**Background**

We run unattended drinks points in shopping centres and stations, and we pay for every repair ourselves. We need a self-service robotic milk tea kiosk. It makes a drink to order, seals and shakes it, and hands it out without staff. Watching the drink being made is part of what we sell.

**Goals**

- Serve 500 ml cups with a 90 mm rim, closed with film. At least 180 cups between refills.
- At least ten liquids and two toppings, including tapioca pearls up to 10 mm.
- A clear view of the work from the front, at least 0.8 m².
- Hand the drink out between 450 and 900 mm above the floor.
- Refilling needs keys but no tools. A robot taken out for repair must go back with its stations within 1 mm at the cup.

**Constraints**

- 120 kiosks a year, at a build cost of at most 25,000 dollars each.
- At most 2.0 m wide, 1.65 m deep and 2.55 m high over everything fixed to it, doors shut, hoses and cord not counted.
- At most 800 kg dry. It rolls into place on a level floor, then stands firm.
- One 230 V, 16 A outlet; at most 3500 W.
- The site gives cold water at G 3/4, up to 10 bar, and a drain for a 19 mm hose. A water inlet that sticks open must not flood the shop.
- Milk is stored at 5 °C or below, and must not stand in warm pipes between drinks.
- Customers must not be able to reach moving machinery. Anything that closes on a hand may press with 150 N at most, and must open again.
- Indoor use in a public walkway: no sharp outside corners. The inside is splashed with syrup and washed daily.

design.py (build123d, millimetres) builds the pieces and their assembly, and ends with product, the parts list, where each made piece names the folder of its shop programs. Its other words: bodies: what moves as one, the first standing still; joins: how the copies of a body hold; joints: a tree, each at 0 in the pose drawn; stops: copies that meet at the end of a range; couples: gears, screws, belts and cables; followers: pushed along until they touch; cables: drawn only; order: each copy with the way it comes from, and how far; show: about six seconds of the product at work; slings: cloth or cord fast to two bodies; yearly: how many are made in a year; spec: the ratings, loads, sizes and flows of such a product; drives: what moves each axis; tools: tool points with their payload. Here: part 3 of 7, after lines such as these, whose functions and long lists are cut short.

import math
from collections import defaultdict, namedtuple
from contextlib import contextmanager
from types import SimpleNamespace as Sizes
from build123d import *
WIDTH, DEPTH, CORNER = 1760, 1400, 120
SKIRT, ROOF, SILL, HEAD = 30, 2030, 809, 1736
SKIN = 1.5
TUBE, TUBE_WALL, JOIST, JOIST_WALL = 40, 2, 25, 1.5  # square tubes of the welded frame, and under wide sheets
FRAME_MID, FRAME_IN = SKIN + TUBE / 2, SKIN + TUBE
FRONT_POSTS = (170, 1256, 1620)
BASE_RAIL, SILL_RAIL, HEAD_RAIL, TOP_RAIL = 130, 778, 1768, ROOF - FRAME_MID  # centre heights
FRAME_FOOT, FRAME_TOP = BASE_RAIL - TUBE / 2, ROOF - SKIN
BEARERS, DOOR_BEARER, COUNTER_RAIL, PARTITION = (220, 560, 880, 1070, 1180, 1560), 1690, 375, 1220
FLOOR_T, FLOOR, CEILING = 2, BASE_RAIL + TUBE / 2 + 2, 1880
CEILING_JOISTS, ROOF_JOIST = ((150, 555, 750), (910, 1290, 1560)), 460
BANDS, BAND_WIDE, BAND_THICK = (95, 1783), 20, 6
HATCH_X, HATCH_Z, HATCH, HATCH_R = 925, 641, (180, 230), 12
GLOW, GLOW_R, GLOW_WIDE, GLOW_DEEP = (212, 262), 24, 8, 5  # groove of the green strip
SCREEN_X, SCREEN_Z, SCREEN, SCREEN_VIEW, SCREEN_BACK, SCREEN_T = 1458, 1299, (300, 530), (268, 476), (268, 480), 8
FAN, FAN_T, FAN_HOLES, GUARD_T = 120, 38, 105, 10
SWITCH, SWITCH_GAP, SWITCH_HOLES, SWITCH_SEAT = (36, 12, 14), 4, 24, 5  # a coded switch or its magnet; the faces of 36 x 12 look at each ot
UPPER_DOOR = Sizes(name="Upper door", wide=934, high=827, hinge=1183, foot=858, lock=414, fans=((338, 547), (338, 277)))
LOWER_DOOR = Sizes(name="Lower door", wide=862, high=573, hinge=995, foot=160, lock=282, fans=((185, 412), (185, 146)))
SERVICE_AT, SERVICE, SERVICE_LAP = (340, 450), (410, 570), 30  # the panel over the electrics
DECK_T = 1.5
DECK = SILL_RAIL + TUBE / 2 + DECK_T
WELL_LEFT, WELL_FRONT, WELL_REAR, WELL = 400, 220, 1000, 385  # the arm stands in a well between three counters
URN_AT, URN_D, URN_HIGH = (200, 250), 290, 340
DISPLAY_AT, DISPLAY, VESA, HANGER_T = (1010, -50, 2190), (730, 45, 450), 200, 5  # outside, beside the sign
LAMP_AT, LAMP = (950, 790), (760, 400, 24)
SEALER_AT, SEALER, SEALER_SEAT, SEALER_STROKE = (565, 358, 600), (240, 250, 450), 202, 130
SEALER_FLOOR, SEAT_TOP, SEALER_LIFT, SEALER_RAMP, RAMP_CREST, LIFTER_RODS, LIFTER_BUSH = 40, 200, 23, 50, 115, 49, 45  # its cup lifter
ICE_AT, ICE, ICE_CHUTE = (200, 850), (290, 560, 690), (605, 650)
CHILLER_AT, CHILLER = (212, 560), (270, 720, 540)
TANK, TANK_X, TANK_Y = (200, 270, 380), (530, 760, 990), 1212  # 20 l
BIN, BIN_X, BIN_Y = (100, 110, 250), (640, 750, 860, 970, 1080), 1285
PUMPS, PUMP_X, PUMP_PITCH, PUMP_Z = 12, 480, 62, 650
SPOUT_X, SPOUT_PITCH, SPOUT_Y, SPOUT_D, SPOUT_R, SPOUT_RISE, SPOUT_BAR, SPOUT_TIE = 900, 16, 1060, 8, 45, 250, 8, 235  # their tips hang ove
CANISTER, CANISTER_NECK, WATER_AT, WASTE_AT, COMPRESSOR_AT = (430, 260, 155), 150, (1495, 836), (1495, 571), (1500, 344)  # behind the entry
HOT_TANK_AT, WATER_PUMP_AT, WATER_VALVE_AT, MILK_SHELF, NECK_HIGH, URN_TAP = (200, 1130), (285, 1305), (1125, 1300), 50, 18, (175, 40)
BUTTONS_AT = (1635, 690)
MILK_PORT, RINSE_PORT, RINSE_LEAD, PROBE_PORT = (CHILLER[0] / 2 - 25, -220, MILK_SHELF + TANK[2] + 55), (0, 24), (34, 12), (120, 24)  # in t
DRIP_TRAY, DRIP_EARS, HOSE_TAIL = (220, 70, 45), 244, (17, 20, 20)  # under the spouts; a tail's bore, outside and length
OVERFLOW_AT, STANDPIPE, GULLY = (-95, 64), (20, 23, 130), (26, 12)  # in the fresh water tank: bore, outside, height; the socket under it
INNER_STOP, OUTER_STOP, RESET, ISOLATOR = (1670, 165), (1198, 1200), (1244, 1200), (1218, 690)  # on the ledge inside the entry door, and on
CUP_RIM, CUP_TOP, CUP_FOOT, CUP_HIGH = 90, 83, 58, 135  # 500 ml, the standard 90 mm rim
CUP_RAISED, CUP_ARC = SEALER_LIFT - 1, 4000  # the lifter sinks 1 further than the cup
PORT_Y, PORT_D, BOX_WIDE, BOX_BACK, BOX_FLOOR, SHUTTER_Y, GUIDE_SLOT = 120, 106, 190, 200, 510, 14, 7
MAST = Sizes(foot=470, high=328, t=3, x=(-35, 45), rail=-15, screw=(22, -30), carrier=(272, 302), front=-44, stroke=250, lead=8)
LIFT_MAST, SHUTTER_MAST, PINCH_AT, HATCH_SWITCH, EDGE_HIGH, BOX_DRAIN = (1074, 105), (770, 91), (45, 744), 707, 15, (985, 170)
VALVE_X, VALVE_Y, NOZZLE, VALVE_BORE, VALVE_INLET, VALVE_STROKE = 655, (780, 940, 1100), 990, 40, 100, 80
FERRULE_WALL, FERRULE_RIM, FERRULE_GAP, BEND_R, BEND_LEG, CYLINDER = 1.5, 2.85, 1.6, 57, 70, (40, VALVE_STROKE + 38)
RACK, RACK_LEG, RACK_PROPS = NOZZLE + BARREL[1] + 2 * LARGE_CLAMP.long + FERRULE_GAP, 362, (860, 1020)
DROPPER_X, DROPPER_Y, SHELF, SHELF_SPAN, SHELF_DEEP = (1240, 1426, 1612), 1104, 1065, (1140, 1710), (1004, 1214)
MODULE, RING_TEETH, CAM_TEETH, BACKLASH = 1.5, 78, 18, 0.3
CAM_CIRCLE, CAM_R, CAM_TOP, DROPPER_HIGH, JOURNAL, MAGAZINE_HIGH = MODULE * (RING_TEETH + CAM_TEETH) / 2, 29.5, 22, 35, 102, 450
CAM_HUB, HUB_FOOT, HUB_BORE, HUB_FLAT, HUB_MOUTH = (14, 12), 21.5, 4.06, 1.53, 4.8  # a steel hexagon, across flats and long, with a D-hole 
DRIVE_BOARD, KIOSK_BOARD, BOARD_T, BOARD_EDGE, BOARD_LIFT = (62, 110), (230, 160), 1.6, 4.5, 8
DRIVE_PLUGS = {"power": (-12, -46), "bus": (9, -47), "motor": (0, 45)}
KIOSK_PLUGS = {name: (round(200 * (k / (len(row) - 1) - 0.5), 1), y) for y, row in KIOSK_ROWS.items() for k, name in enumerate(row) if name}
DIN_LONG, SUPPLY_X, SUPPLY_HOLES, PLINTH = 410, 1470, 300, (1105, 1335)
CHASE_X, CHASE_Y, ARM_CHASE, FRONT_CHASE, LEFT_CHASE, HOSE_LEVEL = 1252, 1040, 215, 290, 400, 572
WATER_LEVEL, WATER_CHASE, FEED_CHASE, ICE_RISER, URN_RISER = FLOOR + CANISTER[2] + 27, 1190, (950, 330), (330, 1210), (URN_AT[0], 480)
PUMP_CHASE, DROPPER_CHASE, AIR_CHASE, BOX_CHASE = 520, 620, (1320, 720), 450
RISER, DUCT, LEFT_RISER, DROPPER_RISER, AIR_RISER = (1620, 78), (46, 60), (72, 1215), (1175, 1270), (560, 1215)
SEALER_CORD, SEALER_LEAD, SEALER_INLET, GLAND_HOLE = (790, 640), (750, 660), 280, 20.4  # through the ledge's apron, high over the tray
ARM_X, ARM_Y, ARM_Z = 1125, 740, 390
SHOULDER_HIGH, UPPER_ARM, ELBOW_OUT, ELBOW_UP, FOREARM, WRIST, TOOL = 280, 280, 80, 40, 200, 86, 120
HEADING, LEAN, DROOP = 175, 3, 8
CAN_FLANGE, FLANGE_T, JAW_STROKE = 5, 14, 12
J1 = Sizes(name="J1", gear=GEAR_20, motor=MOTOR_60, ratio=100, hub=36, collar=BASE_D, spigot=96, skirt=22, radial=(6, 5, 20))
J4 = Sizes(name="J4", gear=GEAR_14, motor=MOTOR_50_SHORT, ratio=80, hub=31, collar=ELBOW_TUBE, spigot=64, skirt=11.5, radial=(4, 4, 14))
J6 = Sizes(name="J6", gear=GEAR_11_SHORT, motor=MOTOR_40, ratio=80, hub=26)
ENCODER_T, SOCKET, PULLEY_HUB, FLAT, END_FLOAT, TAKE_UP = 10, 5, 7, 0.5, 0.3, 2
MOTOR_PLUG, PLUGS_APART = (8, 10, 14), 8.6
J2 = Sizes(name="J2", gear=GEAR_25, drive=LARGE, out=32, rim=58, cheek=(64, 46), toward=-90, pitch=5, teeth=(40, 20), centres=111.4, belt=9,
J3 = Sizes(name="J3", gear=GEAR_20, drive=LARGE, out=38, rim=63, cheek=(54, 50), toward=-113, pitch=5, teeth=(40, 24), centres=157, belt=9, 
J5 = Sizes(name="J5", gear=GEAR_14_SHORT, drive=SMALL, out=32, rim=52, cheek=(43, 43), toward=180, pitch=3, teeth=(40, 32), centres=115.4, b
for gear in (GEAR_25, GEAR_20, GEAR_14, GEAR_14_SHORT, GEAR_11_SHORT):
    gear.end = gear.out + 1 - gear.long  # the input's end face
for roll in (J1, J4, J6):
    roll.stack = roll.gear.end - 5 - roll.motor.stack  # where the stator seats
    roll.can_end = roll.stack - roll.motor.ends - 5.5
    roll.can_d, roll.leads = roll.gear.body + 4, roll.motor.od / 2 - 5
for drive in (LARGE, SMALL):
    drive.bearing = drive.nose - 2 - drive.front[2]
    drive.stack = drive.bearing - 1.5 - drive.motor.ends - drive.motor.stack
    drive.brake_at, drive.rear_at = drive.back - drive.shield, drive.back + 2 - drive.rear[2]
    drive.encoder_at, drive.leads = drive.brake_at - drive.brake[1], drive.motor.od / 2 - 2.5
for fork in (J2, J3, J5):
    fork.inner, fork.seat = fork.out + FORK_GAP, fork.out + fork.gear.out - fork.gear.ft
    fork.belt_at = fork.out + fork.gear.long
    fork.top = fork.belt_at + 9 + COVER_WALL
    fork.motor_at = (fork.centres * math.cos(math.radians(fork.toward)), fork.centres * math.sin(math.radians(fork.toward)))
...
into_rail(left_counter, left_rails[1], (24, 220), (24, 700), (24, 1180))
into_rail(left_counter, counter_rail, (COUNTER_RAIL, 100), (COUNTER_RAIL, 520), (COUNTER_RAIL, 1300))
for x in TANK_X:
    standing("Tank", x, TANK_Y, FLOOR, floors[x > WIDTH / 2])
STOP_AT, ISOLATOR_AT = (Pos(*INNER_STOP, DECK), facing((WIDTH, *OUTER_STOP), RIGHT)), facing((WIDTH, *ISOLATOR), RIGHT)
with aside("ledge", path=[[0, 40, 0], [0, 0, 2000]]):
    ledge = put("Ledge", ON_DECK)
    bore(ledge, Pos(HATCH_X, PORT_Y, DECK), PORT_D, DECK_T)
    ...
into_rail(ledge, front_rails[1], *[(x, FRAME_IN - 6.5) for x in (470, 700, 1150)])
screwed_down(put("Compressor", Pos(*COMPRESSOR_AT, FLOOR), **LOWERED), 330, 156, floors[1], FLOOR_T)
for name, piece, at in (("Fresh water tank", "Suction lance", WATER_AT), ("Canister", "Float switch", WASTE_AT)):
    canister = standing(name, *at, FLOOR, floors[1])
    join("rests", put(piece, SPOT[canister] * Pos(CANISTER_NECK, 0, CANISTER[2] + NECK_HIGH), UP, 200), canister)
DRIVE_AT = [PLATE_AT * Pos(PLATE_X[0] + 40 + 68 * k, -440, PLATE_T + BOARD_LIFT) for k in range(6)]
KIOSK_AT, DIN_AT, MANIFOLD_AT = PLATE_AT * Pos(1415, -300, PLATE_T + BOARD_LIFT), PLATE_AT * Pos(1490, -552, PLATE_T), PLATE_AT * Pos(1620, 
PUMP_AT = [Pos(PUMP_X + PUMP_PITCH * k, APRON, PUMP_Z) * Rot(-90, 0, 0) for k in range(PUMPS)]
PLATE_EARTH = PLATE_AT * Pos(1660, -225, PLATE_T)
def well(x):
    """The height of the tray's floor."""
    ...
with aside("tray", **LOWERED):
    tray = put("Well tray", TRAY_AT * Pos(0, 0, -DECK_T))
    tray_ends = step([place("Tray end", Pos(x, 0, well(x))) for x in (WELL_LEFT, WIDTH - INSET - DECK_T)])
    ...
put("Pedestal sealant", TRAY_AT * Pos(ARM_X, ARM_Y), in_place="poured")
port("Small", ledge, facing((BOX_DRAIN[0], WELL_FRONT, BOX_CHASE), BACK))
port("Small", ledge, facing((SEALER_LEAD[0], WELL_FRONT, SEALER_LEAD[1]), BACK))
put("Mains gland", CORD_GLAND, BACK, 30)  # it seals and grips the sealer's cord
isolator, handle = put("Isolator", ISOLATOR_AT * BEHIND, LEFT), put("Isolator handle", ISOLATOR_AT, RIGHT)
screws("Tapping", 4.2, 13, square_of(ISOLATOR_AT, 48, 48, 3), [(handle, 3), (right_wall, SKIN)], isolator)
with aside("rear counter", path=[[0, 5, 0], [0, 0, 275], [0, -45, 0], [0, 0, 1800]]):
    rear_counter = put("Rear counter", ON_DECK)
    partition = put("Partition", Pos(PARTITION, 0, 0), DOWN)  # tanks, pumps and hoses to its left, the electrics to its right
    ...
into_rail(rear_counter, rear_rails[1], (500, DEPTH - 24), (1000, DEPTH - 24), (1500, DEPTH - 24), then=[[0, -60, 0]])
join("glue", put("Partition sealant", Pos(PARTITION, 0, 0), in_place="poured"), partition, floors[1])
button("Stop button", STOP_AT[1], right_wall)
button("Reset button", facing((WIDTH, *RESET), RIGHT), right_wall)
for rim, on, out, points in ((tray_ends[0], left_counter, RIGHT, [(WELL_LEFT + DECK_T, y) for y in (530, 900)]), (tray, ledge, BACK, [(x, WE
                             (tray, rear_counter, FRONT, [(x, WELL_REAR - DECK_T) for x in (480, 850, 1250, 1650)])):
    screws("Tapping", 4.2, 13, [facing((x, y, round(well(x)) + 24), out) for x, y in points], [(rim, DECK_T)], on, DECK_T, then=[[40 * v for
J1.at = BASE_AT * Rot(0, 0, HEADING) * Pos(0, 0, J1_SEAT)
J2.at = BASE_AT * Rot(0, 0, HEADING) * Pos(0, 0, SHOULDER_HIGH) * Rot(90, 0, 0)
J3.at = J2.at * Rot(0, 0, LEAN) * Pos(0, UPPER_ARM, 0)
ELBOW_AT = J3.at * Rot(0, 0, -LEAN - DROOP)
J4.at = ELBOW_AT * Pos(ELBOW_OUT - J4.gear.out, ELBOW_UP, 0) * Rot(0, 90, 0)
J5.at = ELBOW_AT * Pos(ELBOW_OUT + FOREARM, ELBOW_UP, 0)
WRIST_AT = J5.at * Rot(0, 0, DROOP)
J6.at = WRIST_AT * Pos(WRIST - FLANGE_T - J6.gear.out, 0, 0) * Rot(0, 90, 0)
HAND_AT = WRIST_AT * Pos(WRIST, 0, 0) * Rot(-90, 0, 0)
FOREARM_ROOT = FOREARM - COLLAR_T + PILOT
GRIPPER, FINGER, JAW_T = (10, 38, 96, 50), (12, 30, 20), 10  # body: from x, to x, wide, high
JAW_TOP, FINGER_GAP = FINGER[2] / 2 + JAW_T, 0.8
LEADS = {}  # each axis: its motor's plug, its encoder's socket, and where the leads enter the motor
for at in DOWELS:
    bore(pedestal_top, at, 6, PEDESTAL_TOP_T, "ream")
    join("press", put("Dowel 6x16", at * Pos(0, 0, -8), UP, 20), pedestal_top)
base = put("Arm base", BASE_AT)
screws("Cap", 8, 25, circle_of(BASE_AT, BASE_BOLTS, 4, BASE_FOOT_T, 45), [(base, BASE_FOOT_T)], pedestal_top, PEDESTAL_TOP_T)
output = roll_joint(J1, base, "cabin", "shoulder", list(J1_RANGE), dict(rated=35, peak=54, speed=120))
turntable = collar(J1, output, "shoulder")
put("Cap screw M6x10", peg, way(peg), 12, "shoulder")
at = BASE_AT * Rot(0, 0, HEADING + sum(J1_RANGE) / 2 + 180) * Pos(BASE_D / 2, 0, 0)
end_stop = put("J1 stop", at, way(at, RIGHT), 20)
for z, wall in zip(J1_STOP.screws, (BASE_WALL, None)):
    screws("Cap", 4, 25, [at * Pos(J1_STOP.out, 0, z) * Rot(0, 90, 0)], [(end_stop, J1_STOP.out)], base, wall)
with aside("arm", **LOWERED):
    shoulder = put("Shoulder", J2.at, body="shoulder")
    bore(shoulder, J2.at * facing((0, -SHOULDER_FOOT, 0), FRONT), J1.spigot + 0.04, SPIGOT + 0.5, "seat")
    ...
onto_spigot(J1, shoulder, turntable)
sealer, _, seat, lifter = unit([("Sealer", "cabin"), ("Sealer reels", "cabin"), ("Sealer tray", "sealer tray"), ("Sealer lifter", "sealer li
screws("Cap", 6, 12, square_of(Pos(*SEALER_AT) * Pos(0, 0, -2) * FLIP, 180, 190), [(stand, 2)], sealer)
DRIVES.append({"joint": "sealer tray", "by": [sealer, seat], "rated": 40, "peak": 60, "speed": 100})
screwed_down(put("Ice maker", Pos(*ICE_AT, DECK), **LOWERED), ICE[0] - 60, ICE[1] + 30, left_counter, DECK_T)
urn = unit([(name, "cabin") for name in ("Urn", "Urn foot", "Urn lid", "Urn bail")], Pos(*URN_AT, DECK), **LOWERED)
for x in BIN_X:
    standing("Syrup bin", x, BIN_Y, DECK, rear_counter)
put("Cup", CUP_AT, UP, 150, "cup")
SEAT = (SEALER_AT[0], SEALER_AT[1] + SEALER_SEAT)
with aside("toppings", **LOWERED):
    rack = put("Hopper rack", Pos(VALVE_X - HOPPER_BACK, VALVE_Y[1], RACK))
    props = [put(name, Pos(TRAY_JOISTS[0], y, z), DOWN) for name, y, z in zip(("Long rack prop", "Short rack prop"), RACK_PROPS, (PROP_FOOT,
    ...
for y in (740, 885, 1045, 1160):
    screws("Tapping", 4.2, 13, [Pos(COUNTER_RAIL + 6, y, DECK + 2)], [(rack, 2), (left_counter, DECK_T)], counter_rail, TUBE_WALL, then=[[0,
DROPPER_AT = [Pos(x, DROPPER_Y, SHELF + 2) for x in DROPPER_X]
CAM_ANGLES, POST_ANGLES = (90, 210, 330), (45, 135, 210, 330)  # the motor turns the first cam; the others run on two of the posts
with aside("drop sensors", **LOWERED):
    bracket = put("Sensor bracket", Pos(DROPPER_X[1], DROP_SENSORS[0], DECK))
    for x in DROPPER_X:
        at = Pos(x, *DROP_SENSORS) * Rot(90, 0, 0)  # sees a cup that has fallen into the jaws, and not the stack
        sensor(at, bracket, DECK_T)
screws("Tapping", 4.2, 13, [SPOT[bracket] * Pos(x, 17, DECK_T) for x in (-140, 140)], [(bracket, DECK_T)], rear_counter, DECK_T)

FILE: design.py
with aside("droppers", **LOWERED):
    shelf = put("Dropper shelf", Pos(0, 0, SHELF))
    posts = [at * Pos(*polar(CAM_CIRCLE, a), 0) for at in DROPPER_AT for a in POST_ANGLES]
    spacers(4, DROPPER_HIGH, posts)
    cams, rings = [], []
    for k, at in enumerate(DROPPER_AT, 1):
        bore(shelf, at, 100, 2)
        cams.append([put("Idle cam" if n else "Driven cam", at * Rot(0, 0, a) * Pos(CAM_CIRCLE, 0, 0), UP, 50, f"dropper {k}" + (f" cam {n}" if n else "")) for n, a in enumerate(CAM_ANGLES)])
        join("glue", put("Cam hub", SPOT[cams[-1][0]] * Pos(0, 0, HUB_FOOT), UP, 20, f"dropper {k}"), cams[-1][0])  # its six flats carry the torque into the nylon
    with aside("dropper lid"):
        lid = put("Dropper lid", DROPPER_AT[1] * Pos(0, 0, DROPPER_HIGH))
        for k, at in enumerate(DROPPER_AT, 1):
            bore(lid, at * Pos(0, 0, DROPPER_HIGH + 3), JOURNAL, 3)
            rings.append(put("Ring gear", at * Rot(0, 0, CAM_ANGLES[0] + 180 / RING_TEETH), DOWN, 30, f"dropper {k} ring"))
            join("glue", put("Magazine socket", at, DOWN), lid)
    screws("Cap", 4, 45, [at * Pos(0, 0, DROPPER_HIGH + 3) for at in posts], [(lid, 3), (None, DROPPER_HIGH), (shelf, 2)])
    for k, (at, cam, ring) in enumerate(zip(DROPPER_AT, cams, rings), 1):
        name, top = f"dropper {k}", SPOT[cam[0]] * Pos(0, 0, DROPPER_HIGH + 3)
        bore(lid, top, 7.5, 3)
        motor, shaft = unit([("Gear motor", "cabin"), ("Gear motor shaft", name)], top)
        screws("Cap", 3, 6, circle_of(top, 38, 2, 2, 90), [(motor, 2)], lid, 3)
        joint(name, "hinge", "cabin", SPOT[cam[0]], DOWN)  # clockwise, a turn a cup; the drop sensor stops it
        joint(name + " ring", "hinge", "cabin", at, DOWN)
        COUPLES.append({"follows": name + " ring", "drive": name, "ratio": -CAM_TEETH / RING_TEETH, "between": [ring, cam[0]]})
        for idle in cam[1:]:
            joint(BODY_OF[idle], "hinge", "cabin", SPOT[idle], DOWN)
            COUPLES.append({"follows": BODY_OF[idle], "drive": name + " ring", "ratio": -RING_TEETH / CAM_TEETH, "between": [idle, ring]})
        DRIVES.append({"joint": name, "by": [motor, shaft], "rated": 0.8, "peak": 1.6, "speed": 180})
for y, clear in ((1030, -100), (1190, 60)):
    screws("Tapping", 4.2, 13, [Pos(x, y, DECK + 2) for x in (SHELF_SPAN[0] + 20, SHELF_SPAN[1] - 20)], [(shelf, 2)], rear_counter, DECK_T, then=[[0, clear, 0]])
for at in DROPPER_AT:
    join("rests", put("Magazine", at * Pos(0, 0, DROPPER_HIGH + 3), UP, 1000), lid)
    put("Cup stack", at * Pos(0, 0, CAM_TOP), UP, 1200)

# ---------------------------------------------------------------- Ceiling, roof, display, rear panel and light bands
join("glue", put("Cable duct", Pos(RISER[0], FRAME_IN, DECK + 6), BACK), face_posts[1])
with aside("ceiling", UP, 900):
    ceilings = [put(name, Pos(0, 0, CEILING)) for name in ("Left ceiling", "Right ceiling")]
    for ceiling, places in zip(ceilings, CEILING_JOISTS):
        join("weld", ceiling, *step([place("Ceiling joist", Pos(x, FRAME_IN + 5, CEILING + SKIN + JOIST / 2) * Rot(-90, 0, 0)) for x in places]))
    lamp = put("Ceiling lamp", Pos(*LAMP_AT, CEILING), DOWN, 30)
    for ceiling, side in zip(ceilings, (-1, 1)):
        screws("Cap", 4, 10, [Pos(LAMP_AT[0] + side * 300, LAMP_AT[1] + y, CEILING + SKIN) for y in (-140, 140)], [(ceiling, SKIN)], lamp)
    port("Large", ceilings[1], Pos(*RISER, CEILING + SKIN))
    port("Small", ceilings[1], Pos(*BAND_FEED, CEILING + SKIN))
    bore(ceilings[1], DISPLAY_FEED * Pos(0, 0, -FRAME_IN), 16, SKIN)
    bore(ceilings[1], Pos(*LAMP_AT, CEILING + SKIN), 16, SKIN)
    bore(ceilings[0], SIGN_AT * Pos(60, -110, -FRAME_IN), 16, SKIN)
for ceiling, places in zip(ceilings, ((330, 730), (1030, 1430))):
    for x in places:
        for y, out, rail in ((FRAME_IN + SKIN, BACK, (front_rails if x < FRONT_POSTS[1] else column_rails)[3]), (DEPTH - FRAME_IN - SKIN, FRONT, rear_rails[3])):
            screws("Tapping", 4.2, 13, [facing((x, y, TOP_RAIL), out)], [(ceiling, SKIN)], rail, TUBE_WALL)
for name, turn, side_rail in (("left roof", Pos(0, 0, 0), left_rails[3]), ("right roof", Pos(WIDTH, DEPTH, 0) * Rot(0, 0, 180), right_rails[1])):
    with aside(name):
        roof = put("Roof", turn * Pos(0, 0, FRAME_TOP))
        join("weld", put("Roof joist", turn * Pos(ROOF_JOIST, FRAME_IN + 3, FRAME_TOP - JOIST / 2) * Rot(-90, 0, 0), DOWN), roof)
    for x, y in ((300, FRAME_MID), (760, FRAME_MID), (300, REAR_MID), (760, REAR_MID), (FRAME_MID, 400), (FRAME_MID, DEPTH - 400)):
        at = turn * Pos(x, y, ROOF)
        rail = side_rail if x == FRAME_MID else rear_rails[3] if at.position.Y > DEPTH / 2 else (front_rails if at.position.X < FRONT_POSTS[1] else column_rails)[3]
        screws("Tapping", 4.2, 13, [at], [(roof, SKIN)], rail, TUBE_WALL)
# The display hangs above the window, where it hides nothing of the work; its screws are reached from above the roof.
hangers = step([place("Display hanger", Pos(*DISPLAY_AT) * Pos(x, DISPLAY[1], 0)) for x in (-VESA / 2, VESA / 2)], FRONT)
for hanger in hangers:
    screws("Tapping", 4.2, 13, [SPOT[hanger] * facing((x, 0, TOP_RAIL - DISPLAY_AT[2]), FRONT) for x in (-12, 12)], [(hanger, HANGER_T), (front_header, SKIN)], front_rails[3], TUBE_WALL)
with aside("display", FRONT):
    display, _ = unit([("Display", "cabin"), ("Display glass", "cabin")], Pos(*DISPLAY_AT))
    join("glue", put("Display frame", Pos(*DISPLAY_AT) * Rot(90, 0, 0), FRONT), display)
for hanger in hangers:
    screws("Cap", 6, 12, [SPOT[hanger] * facing((0, HANGER_T, z), BACK) for z in (-VESA / 2, VESA / 2)], [(hanger, HANGER_T)], display)  # VESA 200
at = REAR_WALL * Pos(SERVICE_AT[0], 0, SERVICE_AT[1]) * Rot(90, 0, 0)
screws("Tapping", 4.2, 13, square_of(at, SERVICE[0] - 3 * SERVICE_LAP, SERVICE[1] - SERVICE_LAP, SKIN), [(put("Service panel", at, BACK), SKIN)], rear_walls[0], SKIN)
for name, (at, eye, lug) in stay_ends.items():
    SLINGS.append([put("Entry door stay" if name == "entry door" else "Door stay", at, in_place="tied"), "cabin", name])
    join("tie", SLINGS[-1][0], eye, lug)
for z, on in zip(BANDS, (lower_front, front_header)):
    join("glue", put("Light band", Pos(WIDTH / 2, DEPTH / 2, z), in_place="wound"), on)  # a straight strip, stuck on round the cabin


# ================================================================ Cables and hoses
WIRE, MAINS, EARTH, HOSE, AIR = "black rubber", "grey plastic", "#7fb800 plastic", "#efe9dc plastic", "#2a7fd4 plastic"
TAKEN = defaultdict(int)


def cable(d, finish, *corners):
    """Straight runs with bends of a good three diameters; a body's name says what the corners after it move with."""
    body, marks = "cabin", []
    for c in corners:
        if isinstance(c, str):
            body = c
        else:
            marks.append((body, Vector(*c)))
    ways = [(b - a).normalized() for (_, a), (_, b) in zip(marks, marks[1:])]
    through = [(*marks[0], ways[0])]
    for (body, p), before, after in zip(marks[1:], ways, ways[1:]):
        lead = 3.1 * d * math.tan(math.radians(before.get_angle(after)) / 2)
        through += [(body, p - before * lead, before), (body, p + after * lead, after)] if lead > 0.3 else [(body, p, after)]
    through.append((*marks[-1], ways[-1]))
    CABLES.append({"d": d, "finish": finish, "through": [[body, [round(v, 2) for v in p], [round(v, 4) for v in along]] for body, p, along in through]})


def lane(loom, pitch, *corners, offset=None):
    """The corners of a loom's way, moved sideways to the next free place in it."""
    points = [Vector(*c) for c in corners if not isinstance(c, str)]
    ways = [(b - a).normalized() for a, b in zip(points, points[1:])]
    across = Plane((0, 0, 0), z_dir=ways[0])
    shift = across.from_local_coords(offset or polar(0.62 * pitch * math.sqrt(TAKEN[loom] + 0.4), 137.5 * TAKEN[loom]))
    TAKEN[loom] += 1
    moved = []
    for p, before, after in zip(points, ways[:1] + ways, ways + ways[-1:]):
        mitre = shift - before * (shift.dot(before + after) / before.dot(before + after))
        moved.append(tuple(p + mitre))
        shift = mitre - after * mitre.dot(after)
    return [c if isinstance(c, str) else moved.pop(0) for c in corners]


def out_of(at, far=75):
    """A lead leaves its terminal square."""
    return [spot(at), spot(at, z=far)]


def into(at, far=30):
    return out_of(at, far)[::-1]


def gear(piece, side, x=0, k=0, far=60):
    """A terminal of a device on the rail: side -1 is its upper row."""
    return out_of(PLACES[piece][k] * Pos(x, 33 * side, 50), far)


def drive(k, plug, far=90):
    return out_of(DRIVE_AT[k] * Pos(*DRIVE_PLUGS[plug], BOARD_T), far)


def kiosk(plug, far=120):
    return out_of(KIOSK_AT * Pos(*KIOSK_PLUGS[plug], BOARD_T), far)


def supply(k, side, y=0):
    return out_of(facing((SUPPLY_X + 125 * side, SUPPLIES[k][1] + y, FLOOR + JOIST + 41), UP), 60)


def isolator_terminal(side, y=0, far=60):
    return out_of(SPOT[isolator] * Pos(18 * side, y, 55), far)


def air_valve(k, side):
    return out_of(MANIFOLD_AT * Pos(19 * (k - 2), 28 * side, 50), 75)


def to_front(*further):
    return lane("front", 4.2, (CHASE_X, 1150, FRONT_CHASE), *further)


def to_ledge(*further):
    return to_front((CHASE_X, 150, FRONT_CHASE), *further)


def to_ceiling(*further):
    return to_ledge((RISER[0], 150, FRONT_CHASE), (RISER[0], 150, 500), (*RISER, 620), (*RISER, LOFT), *further)


def to_left(*further):
    return lane("left", 7.2, (CHASE_X + 14, 1150, LEFT_CHASE), (CHASE_X + 14, CHASE_Y, LEFT_CHASE), (LEFT_BAY, CHASE_Y, LEFT_CHASE), *further)


def to_pumps(x):
    return lane("pumps", 4.2, (CHASE_X + 14, 1110, PUMP_CHASE), (CHASE_X + 14, CHASE_Y, PUMP_CHASE), (x, CHASE_Y, PUMP_CHASE))


def to_left_riser(top):
    return to_left((LEFT_BAY, 1310, LEFT_CHASE), (LEFT_BAY, 1310, 690), (LEFT_RISER[0], 1310, 690), (*LEFT_RISER, 690), (*LEFT_RISER, top))


def to_droppers(top):
    return lane("droppers", 5, (PARTITION + 70, DROPPER_RISER[1], DROPPER_CHASE), (*DROPPER_RISER, DROPPER_CHASE), (*DROPPER_RISER, top))


LOFT, LEFT_BAY, BESIDE_DOOR, BESIDE_BOX = CEILING + 60, WELL_LEFT - 38, 978, HATCH_X - BOX_WIDE / 2 + 10
# Mains: cord, isolator, leakage breaker, and a breaker for each branch; every appliance has a sheathed cord of live, neutral and earth
cable(10, WIRE, spot(GLAND_AT, y=200, z=5 - FLOOR), spot(GLAND_AT, z=5 - FLOOR), spot(GLAND_AT, z=367), *isolator_terminal(-1)[::-1])
cable(8, MAINS, *isolator_terminal(1), *gear("Leakage breaker", -1)[::-1])
for k in range(5):
    cable(3, MAINS, *gear("Leakage breaker", 1, 9, far=22 + 4 * k), *gear("Breaker", -1, k=k, far=32 + 4 * k)[::-1])
cable(3, MAINS, *gear("Leakage breaker", 1, -9, far=46), *gear("Terminals", 1, -24, far=46)[::-1])
cable(4, EARTH, *isolator_terminal(-1, 14, 40), *gear("Terminals", 1, 24, far=52)[::-1])
cable(4, EARTH, *gear("Terminals", 1, 16), spot(PLATE_EARTH, -60, 0, 100), spot(PLATE_EARTH, -60, 0, 2.75), spot(PLATE_EARTH, -20, 0, 2.75))
cable(4, EARTH, *gear("Terminals", 1, 8), spot(FRAME_EARTH, -60, 0, 100), spot(FRAME_EARTH, -60, 0, 2.75), spot(FRAME_EARTH, -20, 0, 2.75))
for k in range(2):
    cable(7, MAINS, *gear("Breaker", 1, k=0, far=90 + 30 * k), *supply(k, -1)[::-1])
cable(6, MAINS, *gear("Breaker", 1, k=0), *to_ceiling((RISER[0] - 100, RISER[1], LOFT)), *[spot(DISPLAY_FEED, z=z) for z in (-RISER[1], 14)], (DISPLAY_AT[0], -14, DISPLAY_AT[2] - 160))
cable(8, MAINS, *gear("Breaker", 1, k=1), *to_left(), *into(facing((HOT_TANK_AT[0] + 60, HOT_TANK_AT[1] - 104, LEFT_CHASE), (60, -104, 0)), 40))
cable(7, MAINS, *gear("Breaker", 1, k=2), *to_left((LEFT_BAY, BESIDE_DOOR, LEFT_CHASE)), *into(facing((300, CHILLER_AT[1] + CHILLER[1] / 2, LEFT_CHASE), BACK), 58))
cable(7, MAINS, *gear("Breaker", 1, k=2), *to_left_riser(900), *into(facing((130, ICE_AT[1] + ICE[1] / 2, 900), BACK), 60))
cable(3, MAINS, *gear("Breaker", 1, k=3, far=20), *gear("Sealer contactor", 1, far=20)[::-1])

for d, finish, start, (x, z) in ((7, MAINS, gear("Sealer contactor", -1, -3), SEALER_CORD), (4, WIRE, kiosk("appliances"), SEALER_LEAD)):
    cable(d, finish, *start, *to_ledge((x, 150, FRONT_CHASE)), (x, 150, z), (x, SEALER_INLET, z), (SEALER_AT[0] + SEALER[0] / 2, SEALER_INLET, z))
cable(7, MAINS, *gear("Breaker", 1, k=4), *to_front((CHASE_X, COMPRESSOR_AT[1] + 25, FRONT_CHASE)), *into(facing((COMPRESSOR_AT[0] - 110, COMPRESSOR_AT[1] + 25, FLOOR + 150), LEFT), 60))
# 48 V through two contactors and the inrush limiter to the drives; 24 V to the controls; the stop circuit
cable(7, WIRE, *supply(0, 1), *gear("Contactor", 1)[::-1])
cable(5, WIRE, *gear("Contactor", -1, far=30), *gear("Contactor", -1, k=1, far=30)[::-1])
cable(5, WIRE, *gear("Contactor", 1, k=1, far=30), *gear("Inrush limiter", 1, far=30)[::-1])
cable(5, WIRE, *gear("Inrush limiter", -1, 4, far=45), *gear("Brake chopper", -1, far=45)[::-1])
cable(6, WIRE, *supply(1, 1), *gear("Terminals", 1, -8, far=110)[::-1])
cable(6, WIRE, *gear("Terminals", 1, -16), *kiosk("power")[::-1])
for k in range(6):
    cable(5, WIRE, *gear("Inrush limiter", -1, -3, far=70), *drive(k, "power", 110)[::-1])
    cable(4, WIRE, *(drive(k - 1, "bus", 30) if k else kiosk("bus", 60)), *drive(k, "bus", 30)[::-1])
for relay, x in (("Safety relay", -12), ("Hatch relay", -4)):
    cable(3, WIRE, *gear("Terminals", -1, x, far=25), *gear(relay, -1, 6, far=25)[::-1])
for piece, k, x, far in (("Contactor", 1, 14, 40), ("Contactor", 0, 14, 45), ("Sealer contactor", 0, 6, 50)):  # each one's coil and mirror contact
    cable(4, WIRE, *gear("Safety relay", -1, -6, far=far), *gear(piece, -1, x, k, far)[::-1])
behind = into(HATCH_LEAD, 10)
cable(3, WIRE, *gear("Hatch relay", 1, -6), *to_ledge((BESIDE_BOX, 150, FRONT_CHASE)), *[(BESIDE_BOX - 18, behind[0][1], z) for z in (360, HATCH_SWITCH - 40)], *behind)
for relay, plug in (("Safety relay", "safety"), ("Hatch relay", "hatch")):
    cable(4, WIRE, *gear(relay, 1, 6), *kiosk(plug)[::-1])
cable(5, WIRE, *gear("Safety relay", 1, -6), *to_ledge((*INNER_STOP, FRONT_CHASE)), *into(STOP_AT[0] * Pos(0, 0, -42) * FLIP, 60))
for y, z in (OUTER_STOP, RESET):
    cable(5, WIRE, *gear("Safety relay", -1), (WIDTH - 120, y, DECK - 40), (WIDTH - 30, y, DECK - 40), (WIDTH - 30, y, z - 10))
upper, lower, cups, tanks, entry, _ = (at * facing((0, SWITCH[1], SWITCH[2] / 2), BACK) for at in PLACES["Door switch"])
cable(3, WIRE, *gear("Safety relay", 1), *to_left_riser(upper.position.Z), *into(upper))
cable(3, WIRE, *gear("Safety relay", 1), *to_left((LEFT_BAY, BESIDE_DOOR, LEFT_CHASE), (LEFT_BAY, BESIDE_DOOR, 738)), (60, BESIDE_DOOR, lower.position.Z), *into(lower, 16))
cable(3, WIRE, *gear("Safety relay", -1), *to_droppers(900), (DROPPER_RISER[0], 1340, 1000), (DROPPER_RISER[0], 1340, cups.position.Z), *into(cups, 16))
cable(3, WIRE, *gear("Safety relay", 1), *to_left((LEFT_BAY, 1310, LEFT_CHASE), (LEFT_BAY, 1310, 690)), *into(tanks, 16))
cable(3, WIRE, *gear("Safety relay", -1, 3, far=80), *into(entry, 40))
# The kiosk board's loads and sensors
for k, at in enumerate(PUMP_AT, 1):
    cable(4, WIRE, *kiosk(f"pump {k}", 85), *to_pumps(at.position.X), spot(at, 0, 80, 25), spot(at, 0, 21, 25))
    cable(2.5, WIRE, *kiosk(f"tube {k}", 75), *to_pumps(at.position.X - 16), spot(at, -16, 80, 30), spot(at, -16, 35, 30), spot(at, -16, 35, 42))
for k, at in enumerate(PLACES["Gear motor"], 1):
    cable(4, WIRE, *kiosk(f"dropper {k}"), *to_droppers(at.position.Z + 90), *into(at * Pos(0, 0, 56), 34))
for k, at in enumerate(PLACES["Cup sensor"][2:], 2):
    cable(3, WIRE, *kiosk(f"sensor {k}"), *to_droppers(at.position.Z), *into(at * FLIP, 45))
cable(3, WIRE, *kiosk("sensor 1"), *to_ledge((HATCH_X, 150, FRONT_CHASE)), spot(PICKUP_SENSOR, 0, -200, -12), spot(PICKUP_SENSOR, 0, 0, -12), spot(PICKUP_SENSOR))
cable(3, WIRE, *kiosk("pinch"), *to_ledge((BESIDE_BOX, 150, FRONT_CHASE)), spot(PINCH_SENSOR, 32, -380, -11), spot(PINCH_SENSOR, 32, 0, -11), *into(PINCH_SENSOR * FLIP, 11))
for name, at in zip(("lift", "shutter"), PLACES["Lead screw motor"]):
    cable(5, WIRE, *kiosk(name), *to_ledge((at.position.X, 150, FRONT_CHASE)), *into(at * Pos(0, 0, -40) * FLIP, 60))
for k, at in enumerate(PLACES["Limit sensor"]):
    behind = into(at * FLIP, 15 + 6 * (k % 2))
    cable(3, WIRE, *kiosk(("lift", "shutter")[k // 2] + " limits"), *to_ledge((behind[0][0], 150, FRONT_CHASE)), (*behind[0][:2], 420), *behind)
cable(2.5, WIRE, *kiosk("edge"), *to_ledge((BESIDE_BOX, 150, FRONT_CHASE)), spot(EDGE_AT, -115, 60, -560), spot(EDGE_AT, -115, -2, -560),  # a coiled lead
      "shutter", spot(EDGE_AT, -115, -2, 6), spot(EDGE_AT, -BOX_WIDE / 2, -2, 6))
for plug, piece in (("fresh", "Suction lance"), ("waste", "Float switch")):
    end = PLACES[piece][0] * facing((-28, -22, 9) if plug == "fresh" else (-6, 20, 9), LEFT)
    cable(3, WIRE, *kiosk(plug), *to_front((CHASE_X, end.position.Y, FRONT_CHASE)), *into(end, end.position.X - CHASE_X))
cable(5, WIRE, *kiosk("air"), *out_of(MANIFOLD_AT * Pos(0, 0, 50), 60)[::-1])
cable(4, WIRE, *kiosk("keypad"), *into(facing((BUTTONS_AT[0], WELL_REAR, BUTTONS_AT[1]), BACK), 150))
cable(4, WIRE, *kiosk("appliances"), *to_left_riser(940), *into(facing((130, ICE_AT[1] + ICE[1] / 2, 940), BACK), 60))
cable(6, WIRE, *kiosk("screen"), *to_ledge((SCREEN_X, 150, FRONT_CHASE)), (SCREEN_X, RISER[1] + 10, 500), *into(SCREEN_AT * Pos(0, -200, -52) * FLIP, RISER[1] + 10 - 52))
cable(4, WIRE, *out_of(SCREEN_AT * Pos(90, -200, -52) * FLIP, 25), *into(SCANNER_AT * Pos(-20, 0, 0) * FLIP, 77))
cable(3, WIRE, *kiosk("lights"), *to_ledge((900, 150, FRONT_CHASE)), spot(HATCH_AT, -GLOW[0] / 2, -330, -9), spot(HATCH_AT, -GLOW[0] / 2, -60, -9), spot(HATCH_AT, -GLOW[0] / 2, -60, 1))
cable(3, WIRE, *kiosk("lights"), *to_ledge((BAND_FEED[0], 150, FRONT_CHASE)), (*BAND_FEED, 220), (*BAND_FEED, BANDS[0] + 7), (BAND_FEED[0], 0, BANDS[0] + 7))
cable(3, WIRE, *kiosk("lights"), *to_ceiling((RISER[0] - 100, RISER[1], LOFT)), (*BAND_FEED, LOFT), (*BAND_FEED, BANDS[1] + 7), (BAND_FEED[0], 0, BANDS[1] + 7))
cable(3, WIRE, *kiosk("lights"), *to_ceiling((RISER[0] - 100, RISER[1], LOFT)), *[spot(SIGN_AT, 60, -110, z) for z in (-RISER[1], 14)], spot(SIGN_AT, 48, -88, 14), spot(SIGN_AT, 48, -88, 2))
cable(4, WIRE, *kiosk("lights"), *to_ceiling((RISER[0], LAMP_AT[1], LOFT)), (*LAMP_AT, LOFT), (*LAMP_AT, CEILING))
cable(4, WIRE, *kiosk("water pump"), *to_left((LEFT_BAY, 1270, LEFT_CHASE)), *into(Pos(*WATER_PUMP_AT, FLOOR) * Pos(-30, 0, 66), 120))
cable(3, WIRE, *kiosk("water valve"), *to_pumps(PARTITION - 40), *into(Pos(*WATER_VALVE_AT, FLOOR) * Pos(0, 8, 70), 200))
for plug, end, y in (("rinse valve", RINSE_AT * Pos(*RINSE_LEAD), CHASE_Y + 2), ("chiller", RINSE_AT * Pos(*PROBE_PORT, -25), CHASE_Y - 2)):
    cable(3, WIRE, *kiosk(plug), *to_pumps(PUMP_X), *[(WELL_LEFT + x, y, HOSE_LEVEL - 11) for x in (30, -16)], *into(end * FLIP, WELL_LEFT - 16 - end.position.X))
for fan in ("Fan-1", "Fan-2", "Fan-3", "Fan-4"):
    door, z = UPPER_DOOR if BODY_OF[fan] == "upper door" else LOWER_DOOR, SPOT[fan].position.Z
    feed = to_left_riser(z + 110) if door is UPPER_DOOR else to_left((LEFT_BAY, BESIDE_DOOR, LEFT_CHASE), (120, BESIDE_DOOR, LEFT_CHASE)) + [(60, door.hinge + 30, z + 110)]
    cable(3, WIRE, *kiosk("fans"), *feed, (34, door.hinge + 20, z + 40), BODY_OF[fan], (34, door.hinge - 70, z), *into(SPOT[fan] * Pos(-FAN / 2, 0, -20) * Rot(0, -90, 0), 40))
# Drinks: each pump draws from its own source and feeds one spout
NECK_Y = TANK_Y - 70
milk, lance = spot(PLACES["Tank"][0], 0, -70), [spot(PLACES["Suction lance"][0], -28, y, 9) for y in (-6, 6, 18)]
milk_out, rinse_in = (out_of(RINSE_AT * Pos(*point, -15) * FLIP, 35) for point in ((0, 0), RINSE_PORT))
cable(9.6, HOSE, (*milk[:2], milk[2] + 10), (*milk[:2], RINSE_AT.position.Z), spot(RINSE_AT, z=49))
cable(9.6, HOSE, (HOT_TANK_AT[0] + 85, HOT_TANK_AT[1] - 85, PUMP_CHASE), (rinse_in[1][0], CHASE_Y - 82, PUMP_CHASE), (rinse_in[1][0], CHASE_Y - 220, rinse_in[1][2]), *rinse_in[::-1])
SOURCES = [[*milk_out, (milk_out[1][0], CHASE_Y - 120, milk_out[1][2]), (LEFT_BAY, CHASE_Y - 11, HOSE_LEVEL), (WELL_LEFT + 20, CHASE_Y - 11, HOSE_LEVEL)],
           [(HOT_TANK_AT[0] + 85, HOT_TANK_AT[1] - 85, HOSE_LEVEL), (LEFT_BAY, CHASE_Y + 11, HOSE_LEVEL), (WELL_LEFT + 30, CHASE_Y + 11, HOSE_LEVEL)],
           [(URN_AT[0], URN_AT[1] + URN_TAP[0], DECK + URN_TAP[1]), (*URN_RISER, DECK + URN_TAP[1]), (*URN_RISER, 730), (URN_AT[0], 940, 730), (LEFT_BAY - 20, CHASE_Y, HOSE_LEVEL), (WELL_LEFT + 30, CHASE_Y, HOSE_LEVEL)]]
SOURCES += sorted([[(x, NECK_Y, FLOOR + 10), (x, NECK_Y, HOSE_LEVEL + 12)] for x in TANK_X] + [[(x, BIN_Y, DECK + 8), (x, BIN_Y, DECK + BIN[2] + 55), (x, BIN_Y - BIN[1] / 2 - 22, DECK + BIN[2] + 55), (x, BIN_Y - BIN[1] / 2 - 22, HOSE_LEVEL)] for x in BIN_X])
SOURCES += [[lance[1], (WATER_CHASE - 6, *lance[1][1:]), (WATER_CHASE - 6, CHASE_Y + 45, WATER_LEVEL)]]
for source, at, spout in zip(SOURCES, PUMP_AT, PLACES["Spout"]):
    rise = 38 if abs(at.position.X + 16 - spout.position.X) > 64 else 18
    cable(9.6, HOSE, *source, spot(at, -16, PUMP_Z - HOSE_LEVEL, 52), spot(at, -16, 42, 52))
    cable(9.6, HOSE, spot(at, 16, -42, 52), spot(at, 16, -42 - rise, 52), spot(spout, z=-30 - rise), spot(spout, z=-30))
# Water from the main to the fresh water tank, and on to the hot tank and the ice maker; melt water to the waste canister, and spills in the hatch to the well
water_valve, pump_inlet, pump_outlets = Pos(*WATER_VALVE_AT, FLOOR), Pos(*WATER_PUMP_AT, FLOOR) * Pos(55, -14, 90), [Pos(*WATER_PUMP_AT, FLOOR) * Pos(x, 14, 90) for x in (35, 55)]
ice_back, (feed_y, feed_z), waste = ICE_AT[1] + ICE[1] / 2, FEED_CHASE, spot(DRAIN_AT)
cable(12, HOSE, spot(water_valve, y=200, z=6 - FLOOR), spot(water_valve, z=6 - FLOOR), spot(water_valve, z=-20))
cable(9.6, HOSE, *out_of(water_valve * Pos(0, -14, 55), WATER_LEVEL - FLOOR - 55), (WATER_CHASE + 6, 1150, WATER_LEVEL), (WATER_CHASE + 6, *lance[2][1:]), lance[2])
cable(9.6, HOSE, lance[0], (1030, *lance[0][1:]), (900, feed_y + 6, feed_z), (pump_inlet.position.X, feed_y + 6, feed_z), *into(pump_inlet, feed_z - FLOOR - 90))
cable(9.6, HOSE, *out_of(pump_outlets[0], 110), *into(facing((HOT_TANK_AT[0], HOT_TANK_AT[1] + 120, HOSE_LEVEL - 60), BACK), 70))
cable(9.6, HOSE, *out_of(pump_outlets[1], 70), (ICE_RISER[0] + 6, ICE_RISER[1], 450), *into(facing((ICE_RISER[0] + 6, ice_back, 900), BACK), ICE_RISER[1] - ice_back))
cable(9.6, HOSE, *out_of(facing((ICE_RISER[0] - 6, ice_back, 850), BACK), ICE_RISER[1] - ice_back), (ICE_RISER[0] - 6, ICE_RISER[1], 420), (ICE_RISER[0], feed_y - 6, feed_z), (900, feed_y - 6, feed_z),
      (900, waste[1] - 18, WATER_LEVEL), (waste[0] + 10, waste[1] - 18, WATER_LEVEL), (waste[0] + 10, waste[1] - 18, WATER_LEVEL - 60))
cable(9.6, HOSE, spot(NIPPLE_AT, z=20), (*BOX_DRAIN, BOX_CHASE), (BOX_DRAIN[0], WELL_FRONT + 36, BOX_CHASE), (BOX_DRAIN[0], WELL_FRONT + 36, well(BOX_DRAIN[0]) + 3))
drip = spot(DRIP_AT, 0, -DRIP_TRAY[1] / 2, -DRIP_TRAY[2] - HOSE_TAIL[2])
cable(25, HOSE, drip, (*drip[:2], well(drip[0]) + 15))
# The overflow's hose leaves at the rear beside the water main, for the drain of the premises
overflow = spot(GULLY_AT, z=GULLY[1] + 6 + HOSE_TAIL[2])
cable(25, WIRE, overflow, (*overflow[:2], 12.5), (overflow[0], DEPTH + 100, 12.5))
# Air: compressor to manifold, and two hoses to each cylinder
cable(6, AIR, *air_valve(4, 1), *to_front((CHASE_X, COMPRESSOR_AT[1] - 22, FRONT_CHASE)), *into(facing((COMPRESSOR_AT[0] - 150, COMPRESSOR_AT[1] - 22, FLOOR + 80), LEFT), 50))
for k, at in enumerate(PLACES["Air cylinder"]):
    for side, z in ((-1, 16), (1, CYLINDER[1] - 10)):
        rise = lane("air", 4.5, (1450, *AIR_CHASE), (AIR_RISER[0], *AIR_CHASE), (*AIR_RISER, AIR_CHASE[1]), (*AIR_RISER, RACK + 60), (VALVE_X + 45, AIR_RISER[1], RACK + 60), (VALVE_X + 45, at.position.Y + 50, RACK + 60))
        cable(4, AIR, *air_valve(k, side), *rise, *into(at * facing((CYLINDER[0] / 2, 0, z), RIGHT), 25))

# The arm's harness passes through J1 and J4 in their liners, and round J2, J3 and J5 through the trunnions
# Each axis has a screened encoder cable of 6 x 0.08 mm2, and a bundle of ETFE cores: phases of 0.75 mm2 (J1 to J3), 0.5 (J4) or 0.34 (J5, J6), and two of 0.14 for a brake
UNDER_ARM = [(CHASE_X, 1150, ARM_CHASE), (CHASE_X, 900, ARM_CHASE), (ARM_X, 900, ARM_CHASE), (ARM_X, ARM_Y, ARM_CHASE)]

TO_J2 = [*UNDER_ARM, spot(J1.at, z=-76), "shoulder", spot(J2.at, 0, -163, 0)]
TO_J3 = [*TO_J2, spot(J2.at, 0, -128, -32), spot(J2.at, 0, -116, -68), spot(J2.at, 0, 0, -68), "upper arm", spot(J2.at, 0, 0, -6), spot(J3.at, J3.motor_at[0] * 0.7, J3.motor_at[1] * 0.7 - UPPER_ARM * 0.3, -10)]
TO_J4 = [*TO_J3, spot(J3.at, J3.motor_at[0] + 6, J3.motor_at[1] - 13, -28), spot(J3.at, J3.motor_at[0] + 3, J3.motor_at[1] + 6, -72), spot(J3.at, 0, 0, -72), "elbow", spot(ELBOW_AT, 0, 0, -22)]
TO_J5 = [*TO_J4, spot(ELBOW_AT, -18, 13, 0), spot(ELBOW_AT, -57, ELBOW_UP, 0), spot(ELBOW_AT, -10, ELBOW_UP, 0), "forearm", spot(J5.at, -FOREARM_ROOT + 20)]
# Each axis: the body that carries its motor, its bundle's thickness, its way, its place in the loom (radius, angle, spread), and the last corners before its plugs
HARNESS = ((J1, "cabin", 3.3, UNDER_ARM, (10, 60, 10), [], 51),
           (J2, "shoulder", 3.7, TO_J2, (6.7, 0, 16), [spot(J2.at, 12, -135, -22), spot(J2.at, 12, -135, -56)], 23),
           (J3, "upper arm", 3.7, TO_J3, (6.7, 120, 16), [spot(J3.at * Pos(*J3.motor_at), -2, y, z) for y, z in ((-27, -18), (-25, -52))], 24),
           (J4, "elbow", 3, TO_J4, (6.7, 240, 16), [spot(ELBOW_AT, -18, 17, -8), spot(ELBOW_AT, -38, ELBOW_UP, -18)], 26),
           (J5, "forearm", 3, TO_J5, (3.2, 60, 30), [spot(J5.at, -136, 4, -22), spot(J5.at, -138, 1, -50)], 19),
           (J6, "wrist", 2.6, TO_J5, (3.2, 240, 30), [spot(J5.at, -136, -8, -26), spot(J5.at, -118, -12, -56), spot(J5.at, 0, 0, -56), "wrist", spot(WRIST_AT, 0, 0, -24)], 12))
for k, (j, body, bundle, loom, (r, angle, spread), tail, far) in enumerate(HARNESS):
    plug_at, socket_at, motor_at = LEADS[j.name]
    for side, d, end in ((-1, bundle, into(plug_at, far)), (1, 3, into(socket_at, far + MOTOR_PLUG[2] - SOCKET))):
        apart = [c if isinstance(c, str) else (c[0], c[1], c[2] + 1.7 * side) for c in tail]
        cable(d, WIRE, *drive(k, "motor"), *lane("arm", 4, *loom, offset=polar(r, angle + side * spread)), *apart, *end)
    flank, braked = plug_at * Pos(0, 0, 7.5 - MOTOR_PLUG[2]), hasattr(j, "drive")
    rise = (motor_at.inverse() * flank).position.Z
    for phase in range(3):
        start = [spot(flank, 1.5 * (phase - 1), (MOTOR_PLUG[1] / 2 + out) * (1 if braked else -1)) for out in (0, 5)]
        cable(1.4, WIRE, body, *start, *into(motor_at * Pos(*polar(0.85, 120 * phase), 0), rise))
    for x in (-0.7, 0.7) * braked:
        rim = -j.drive.brake[0] / 2
        cable(1.2, WIRE, body, spot(flank, x, -MOTOR_PLUG[1] / 2), *[spot(flank, PLUGS_APART / 2 + x, y, z) for y, z in ((rim - 5, 0), (rim - 5, -22), (rim, -22))])
for side in (-1, 1):
    cable(3, AIR, *air_valve(3, side), *lane("arm", 4, *TO_J5, offset=polar(3.2, 60 + 90 * side)), spot(J5.at, -140, 24, 2 * side), spot(J5.at, -92, 24, 2 * side), spot(J5.at, -92, 75, 2 * side),
          spot(J5.at, -150, 102 + 2 * side, -40), spot(J5.at, -95, 108 + 2 * side, -100), spot(J5.at, 0, 102 + 2 * side, -65),  # slack for J5 and J6
          "hand", spot(HAND_AT, -25, 22 * side, 90), *into(HAND_AT * Pos(GRIPPER[0] + 11, 22 * side, GRIPPER[3] / 2 + 10), 14))


# ================================================================ At work
def carry(x, y, z):
    """The joints' angles that hold the cup upright with its rim there. The hand points away from the base: J4 and J6 stay still while the cup is open, and a straight wrist cannot flip them."""
    heading = math.degrees(math.atan2(y - ARM_Y, x - ARM_X)) % 360
    out, high = math.dist((x, y), (ARM_X, ARM_Y)) - WRIST - TOOL, z - JAW_TOP - ARM_Z - SHOULDER_HIGH
    reach, lower = math.hypot(out, high), math.hypot(ELBOW_OUT + FOREARM, ELBOW_UP)
    upper = math.atan2(high, out) + math.acos((UPPER_ARM ** 2 + reach ** 2 - lower ** 2) / (2 * UPPER_ARM * reach))
    pitch = math.degrees(math.atan2(high - UPPER_ARM * math.sin(upper), out - UPPER_ARM * math.cos(upper)) - math.atan2(ELBOW_UP, ELBOW_OUT + FOREARM))
    lean = math.degrees(upper) - 90
    return {name: round(angle, 2) for name, angle in (("J1", heading - HEADING), ("J2", lean - LEAN), ("J3", pitch - lean + LEAN + DROOP), ("J5", -pitch - DROOP))}


def sealer_tray(travel):
    """The cup goes with the tray, and sinks into its seat on the way in."""
    return {"sealer tray": travel, "cup.turn": round(-math.degrees(travel / CUP_ARC), 3), "cup.slide": HAND_CLEAR + CUP_RAISED * bool(travel)}


RIM, HAND_CLEAR, SEATED = NOZZLE - 25, 25, round(SEALER_RAMP * CUP_RAISED / SEALER_LIFT, 1)
ON_LIFTER, ON_PADDLE = SEALER_AT[2] + SEAT_TOP + CUP_RAISED + 0.1, MAST.foot + MAST.carrier[1] + CUP_HIGH + 1.5
SHOW = [{"move": move, "seconds": seconds} for move, seconds in (
    ({"valve 1": VALVE_STROKE}, 0.4),  # pearls
    ({"valve 1": 0}, 0.4),
    (carry(SPOUT_X + 2 * SPOUT_PITCH, SPOUT_Y - 2 * SPOUT_R, RIM + 30), 0.8),  # tea, milk and syrup
    (carry(750, 670, RIM - 20), 0.8),
    (carry(*ICE_CHUTE, RIM - 10), 0.5),  # ice
    (carry(*SEAT, RIM), 0.3),
    (carry(*SEAT, (RIM + ON_LIFTER) / 2), 0.2),
    (carry(*SEAT, ON_LIFTER), 0.2),  # onto the sealer's lifter
    ({"left jaw": JAW_STROKE}, 0.2),
    (carry(*SEAT, ON_LIFTER + HAND_CLEAR) | {"cup.slide": HAND_CLEAR}, 0.2),
    (sealer_tray(SEATED), 0.3),
    (sealer_tray(SEALER_STROKE), 0.5),  # sealed
    (sealer_tray(SEATED), 0.5),
    (sealer_tray(0), 0.3),
    (carry(*SEAT, ON_LIFTER) | {"cup.slide": 0}, 0.2),
    ({"left jaw": 0}, 0.2),
    (carry(*SEAT, (RIM + ON_LIFTER) / 2), 0.2),
    (carry(*SEAT, RIM), 0.2),
    (carry(760, 590, RIM - 20), 0.6),
    (carry(1010, 400, RIM + 60), 0.7),
    ({"J4": 35, "J6": 45}, 0.3),  # the sealed cup is shaken
    ({"J4": -35, "J6": -45}, 0.6),
    ({"J4": 0, "J6": 0}, 0.3),
    (carry(HATCH_X, PORT_Y, RIM), 0.9),
    (carry(HATCH_X, PORT_Y, ON_PADDLE), 0.3),  # onto the lift
    ({"left jaw": JAW_STROKE}, 0.2),
    ({"lift": MAST.stroke, "cup.slide": MAST.stroke}, 0.9),
    ({"shutter": MAST.stroke}, 0.8))] + [{"light": True, "seconds": 0.5}]


# ================================================================ Features that many pieces share; each works in the part that is being built
CUT = Mode.SUBTRACT
ON_END = (Align.CENTER, Align.CENTER, Align.MIN)
WALL_FACE = Plane.XZ.offset(-SKIN)  # a skin's inner face; it is extruded outward


def block(x, y, z, r=0, mode=Mode.ADD):
    """A block between two values of each axis, its upright edges rounded by r."""
    with BuildSketch(Plane.XY.offset(z[0])) as plan:
        with Locations((sum(x) / 2, sum(y) / 2)):
            RectangleRounded(x[1] - x[0], y[1] - y[0], r) if r else Rectangle(x[1] - x[0], y[1] - y[0])
    extrude(plan.sketch, z[1] - z[0], mode=mode)


def both(size):
    return -size / 2, size / 2


def rod(d, z0, z1, at=Location(), mode=Mode.ADD):
    with Locations(at * Pos(0, 0, z0)):
        Cylinder(d / 2, z1 - z0, align=ON_END, mode=mode)


def outline(plane, corners):
    """A polygon; a corner with a third number is rounded by it."""
    with BuildSketch(plane) as shape:
        Polygon(*[c[:2] for c in corners], align=None)
        for c in corners:
            if len(c) > 2:
                fillet(shape.vertices().sort_by_distance((*c[:2], 0))[0], c[2])
    return shape.sketch


def turned(profile, edge=0.4):
    """Revolves radii and heights about z, and breaks the outside corners."""
    corners = list(zip(profile[-1:] + profile[:-1], profile, profile[1:] + profile[:1]))
    sense = sum(b[0] * c[1] - c[0] * b[1] for _, b, c in corners)
    with BuildSketch(Plane.XZ) as section:
        Polygon(*profile, align=None)
        for a, b, c in corners:
            before, after = math.dist(a, b), math.dist(b, c)
            turn = ((b[0] - a[0]) * (c[1] - b[1]) - (b[1] - a[1]) * (c[0] - b[0])) / before / after
            if edge and b[0] and turn * math.copysign(1, sense) > 0.99 and min(before, after) > 2.2 * edge:
                chamfer(section.vertices().sort_by_distance((*b, 0))[0], edge)
    revolve(section.sketch, Axis.Z)


def sleeve(inside, outside, z0, z1, edge=0):
    turned([(inside / 2, z0), (outside / 2, z0), (outside / 2, z1), (inside / 2, z1)], edge)


def beside(path, by):
    """The path moved to its left."""
    ways = [(Vector(*b) - Vector(*a)).normalized() for a, b in zip(path, path[1:])]
    lefts = [Vector(-w.Y, w.X) for w in ways]
    pairs = zip(lefts[:1] + lefts, lefts + lefts[-1:])
    return [tuple(Vector(*p) + (a + b) * (by / (1 + a.dot(b))))[:2] for p, (a, b) in zip(path, pairs)]


def strip(plane, path, t, radius):
    """The section of a sheet that lies to the left of the path, with that inside radius at each bend."""
    sides = [[p for p in path], beside(path, t)]
    for k in range(1, len(path) - 1):
        a, b, c = path[k - 1:k + 2]
        left = (b[0] - a[0]) * (c[1] - b[1]) - (b[1] - a[1]) * (c[0] - b[0]) > 0
        sides[0][k], sides[1][k] = (*sides[0][k], radius + t * left), (*sides[1][k], radius + t * (not left))
    return outline(plane, sides[0] + sides[1][::-1])


def fold(start, end, out, rise, high, t):
    """A flange along a sheet's edge, from start to end on its outer face; the inside radius is one thickness."""
    plane = Plane(start, x_dir=out, z_dir=Vector(out).cross(Vector(rise)))
    with BuildSketch(plane) as section:
        with Locations((0, 2 * t)):
            Circle(2 * t)
            Circle(t, mode=CUT)
        Rectangle(2 * t, 2 * t, align=Align.MIN, mode=Mode.INTERSECT)
        with Locations((t, 2 * t)):
            Rectangle(t, high - 2 * t, align=Align.MIN)
    along = Vector(end) - Vector(start)
    extrude(section.sketch, along.length, along.normalized())


def holes(piece, point=False):
    """Cuts the holes that the layout gives this piece. With point, blind holes run on at the tap drill's size."""
    kinds = defaultdict(list)
    for h in HOLES[piece]:
        kinds[h.d, h.deep, h.kind].append(Plane(h.at, z_dir=h.way))
    for (d, deep, kind), planes in kinds.items():
        with Locations(*planes):
            if kind == "cone":
                Cone(d / 2, 0, d / 2, align=ON_END, mode=CUT)
            else:
                Cylinder(d / 2, deep + 0.5 * (kind in ("clear", "tap", "ream")), align=ON_END, mode=CUT)
            if kind == "blind" and point:
                Cylinder((d - PITCH[d]) / 2, deep + 2 * PITCH[d], align=ON_END, mode=CUT)


def two_circles(plane, big, small, apart, toward=0):
    """The outline round two circles, the big one at the origin."""
    lean = math.degrees(math.acos((big - small) / apart))
    far = Vector(*polar(apart, toward))
    ends = [centre + Vector(*polar(r, toward + a)) for centre, r, a in ((Vector(), big, lean), (Vector(), big, 180), (Vector(), big, -lean), (far, small, -lean), (far, small, 0), (far, small, lean))]
    with BuildSketch(plane) as shape:
        with BuildLine():
            ThreePointArc(*ends[:3])
            Line(*ends[2:4])
            ThreePointArc(*ends[3:])
            Line(ends[5], ends[0])
        make_face()
    return shape.sketch
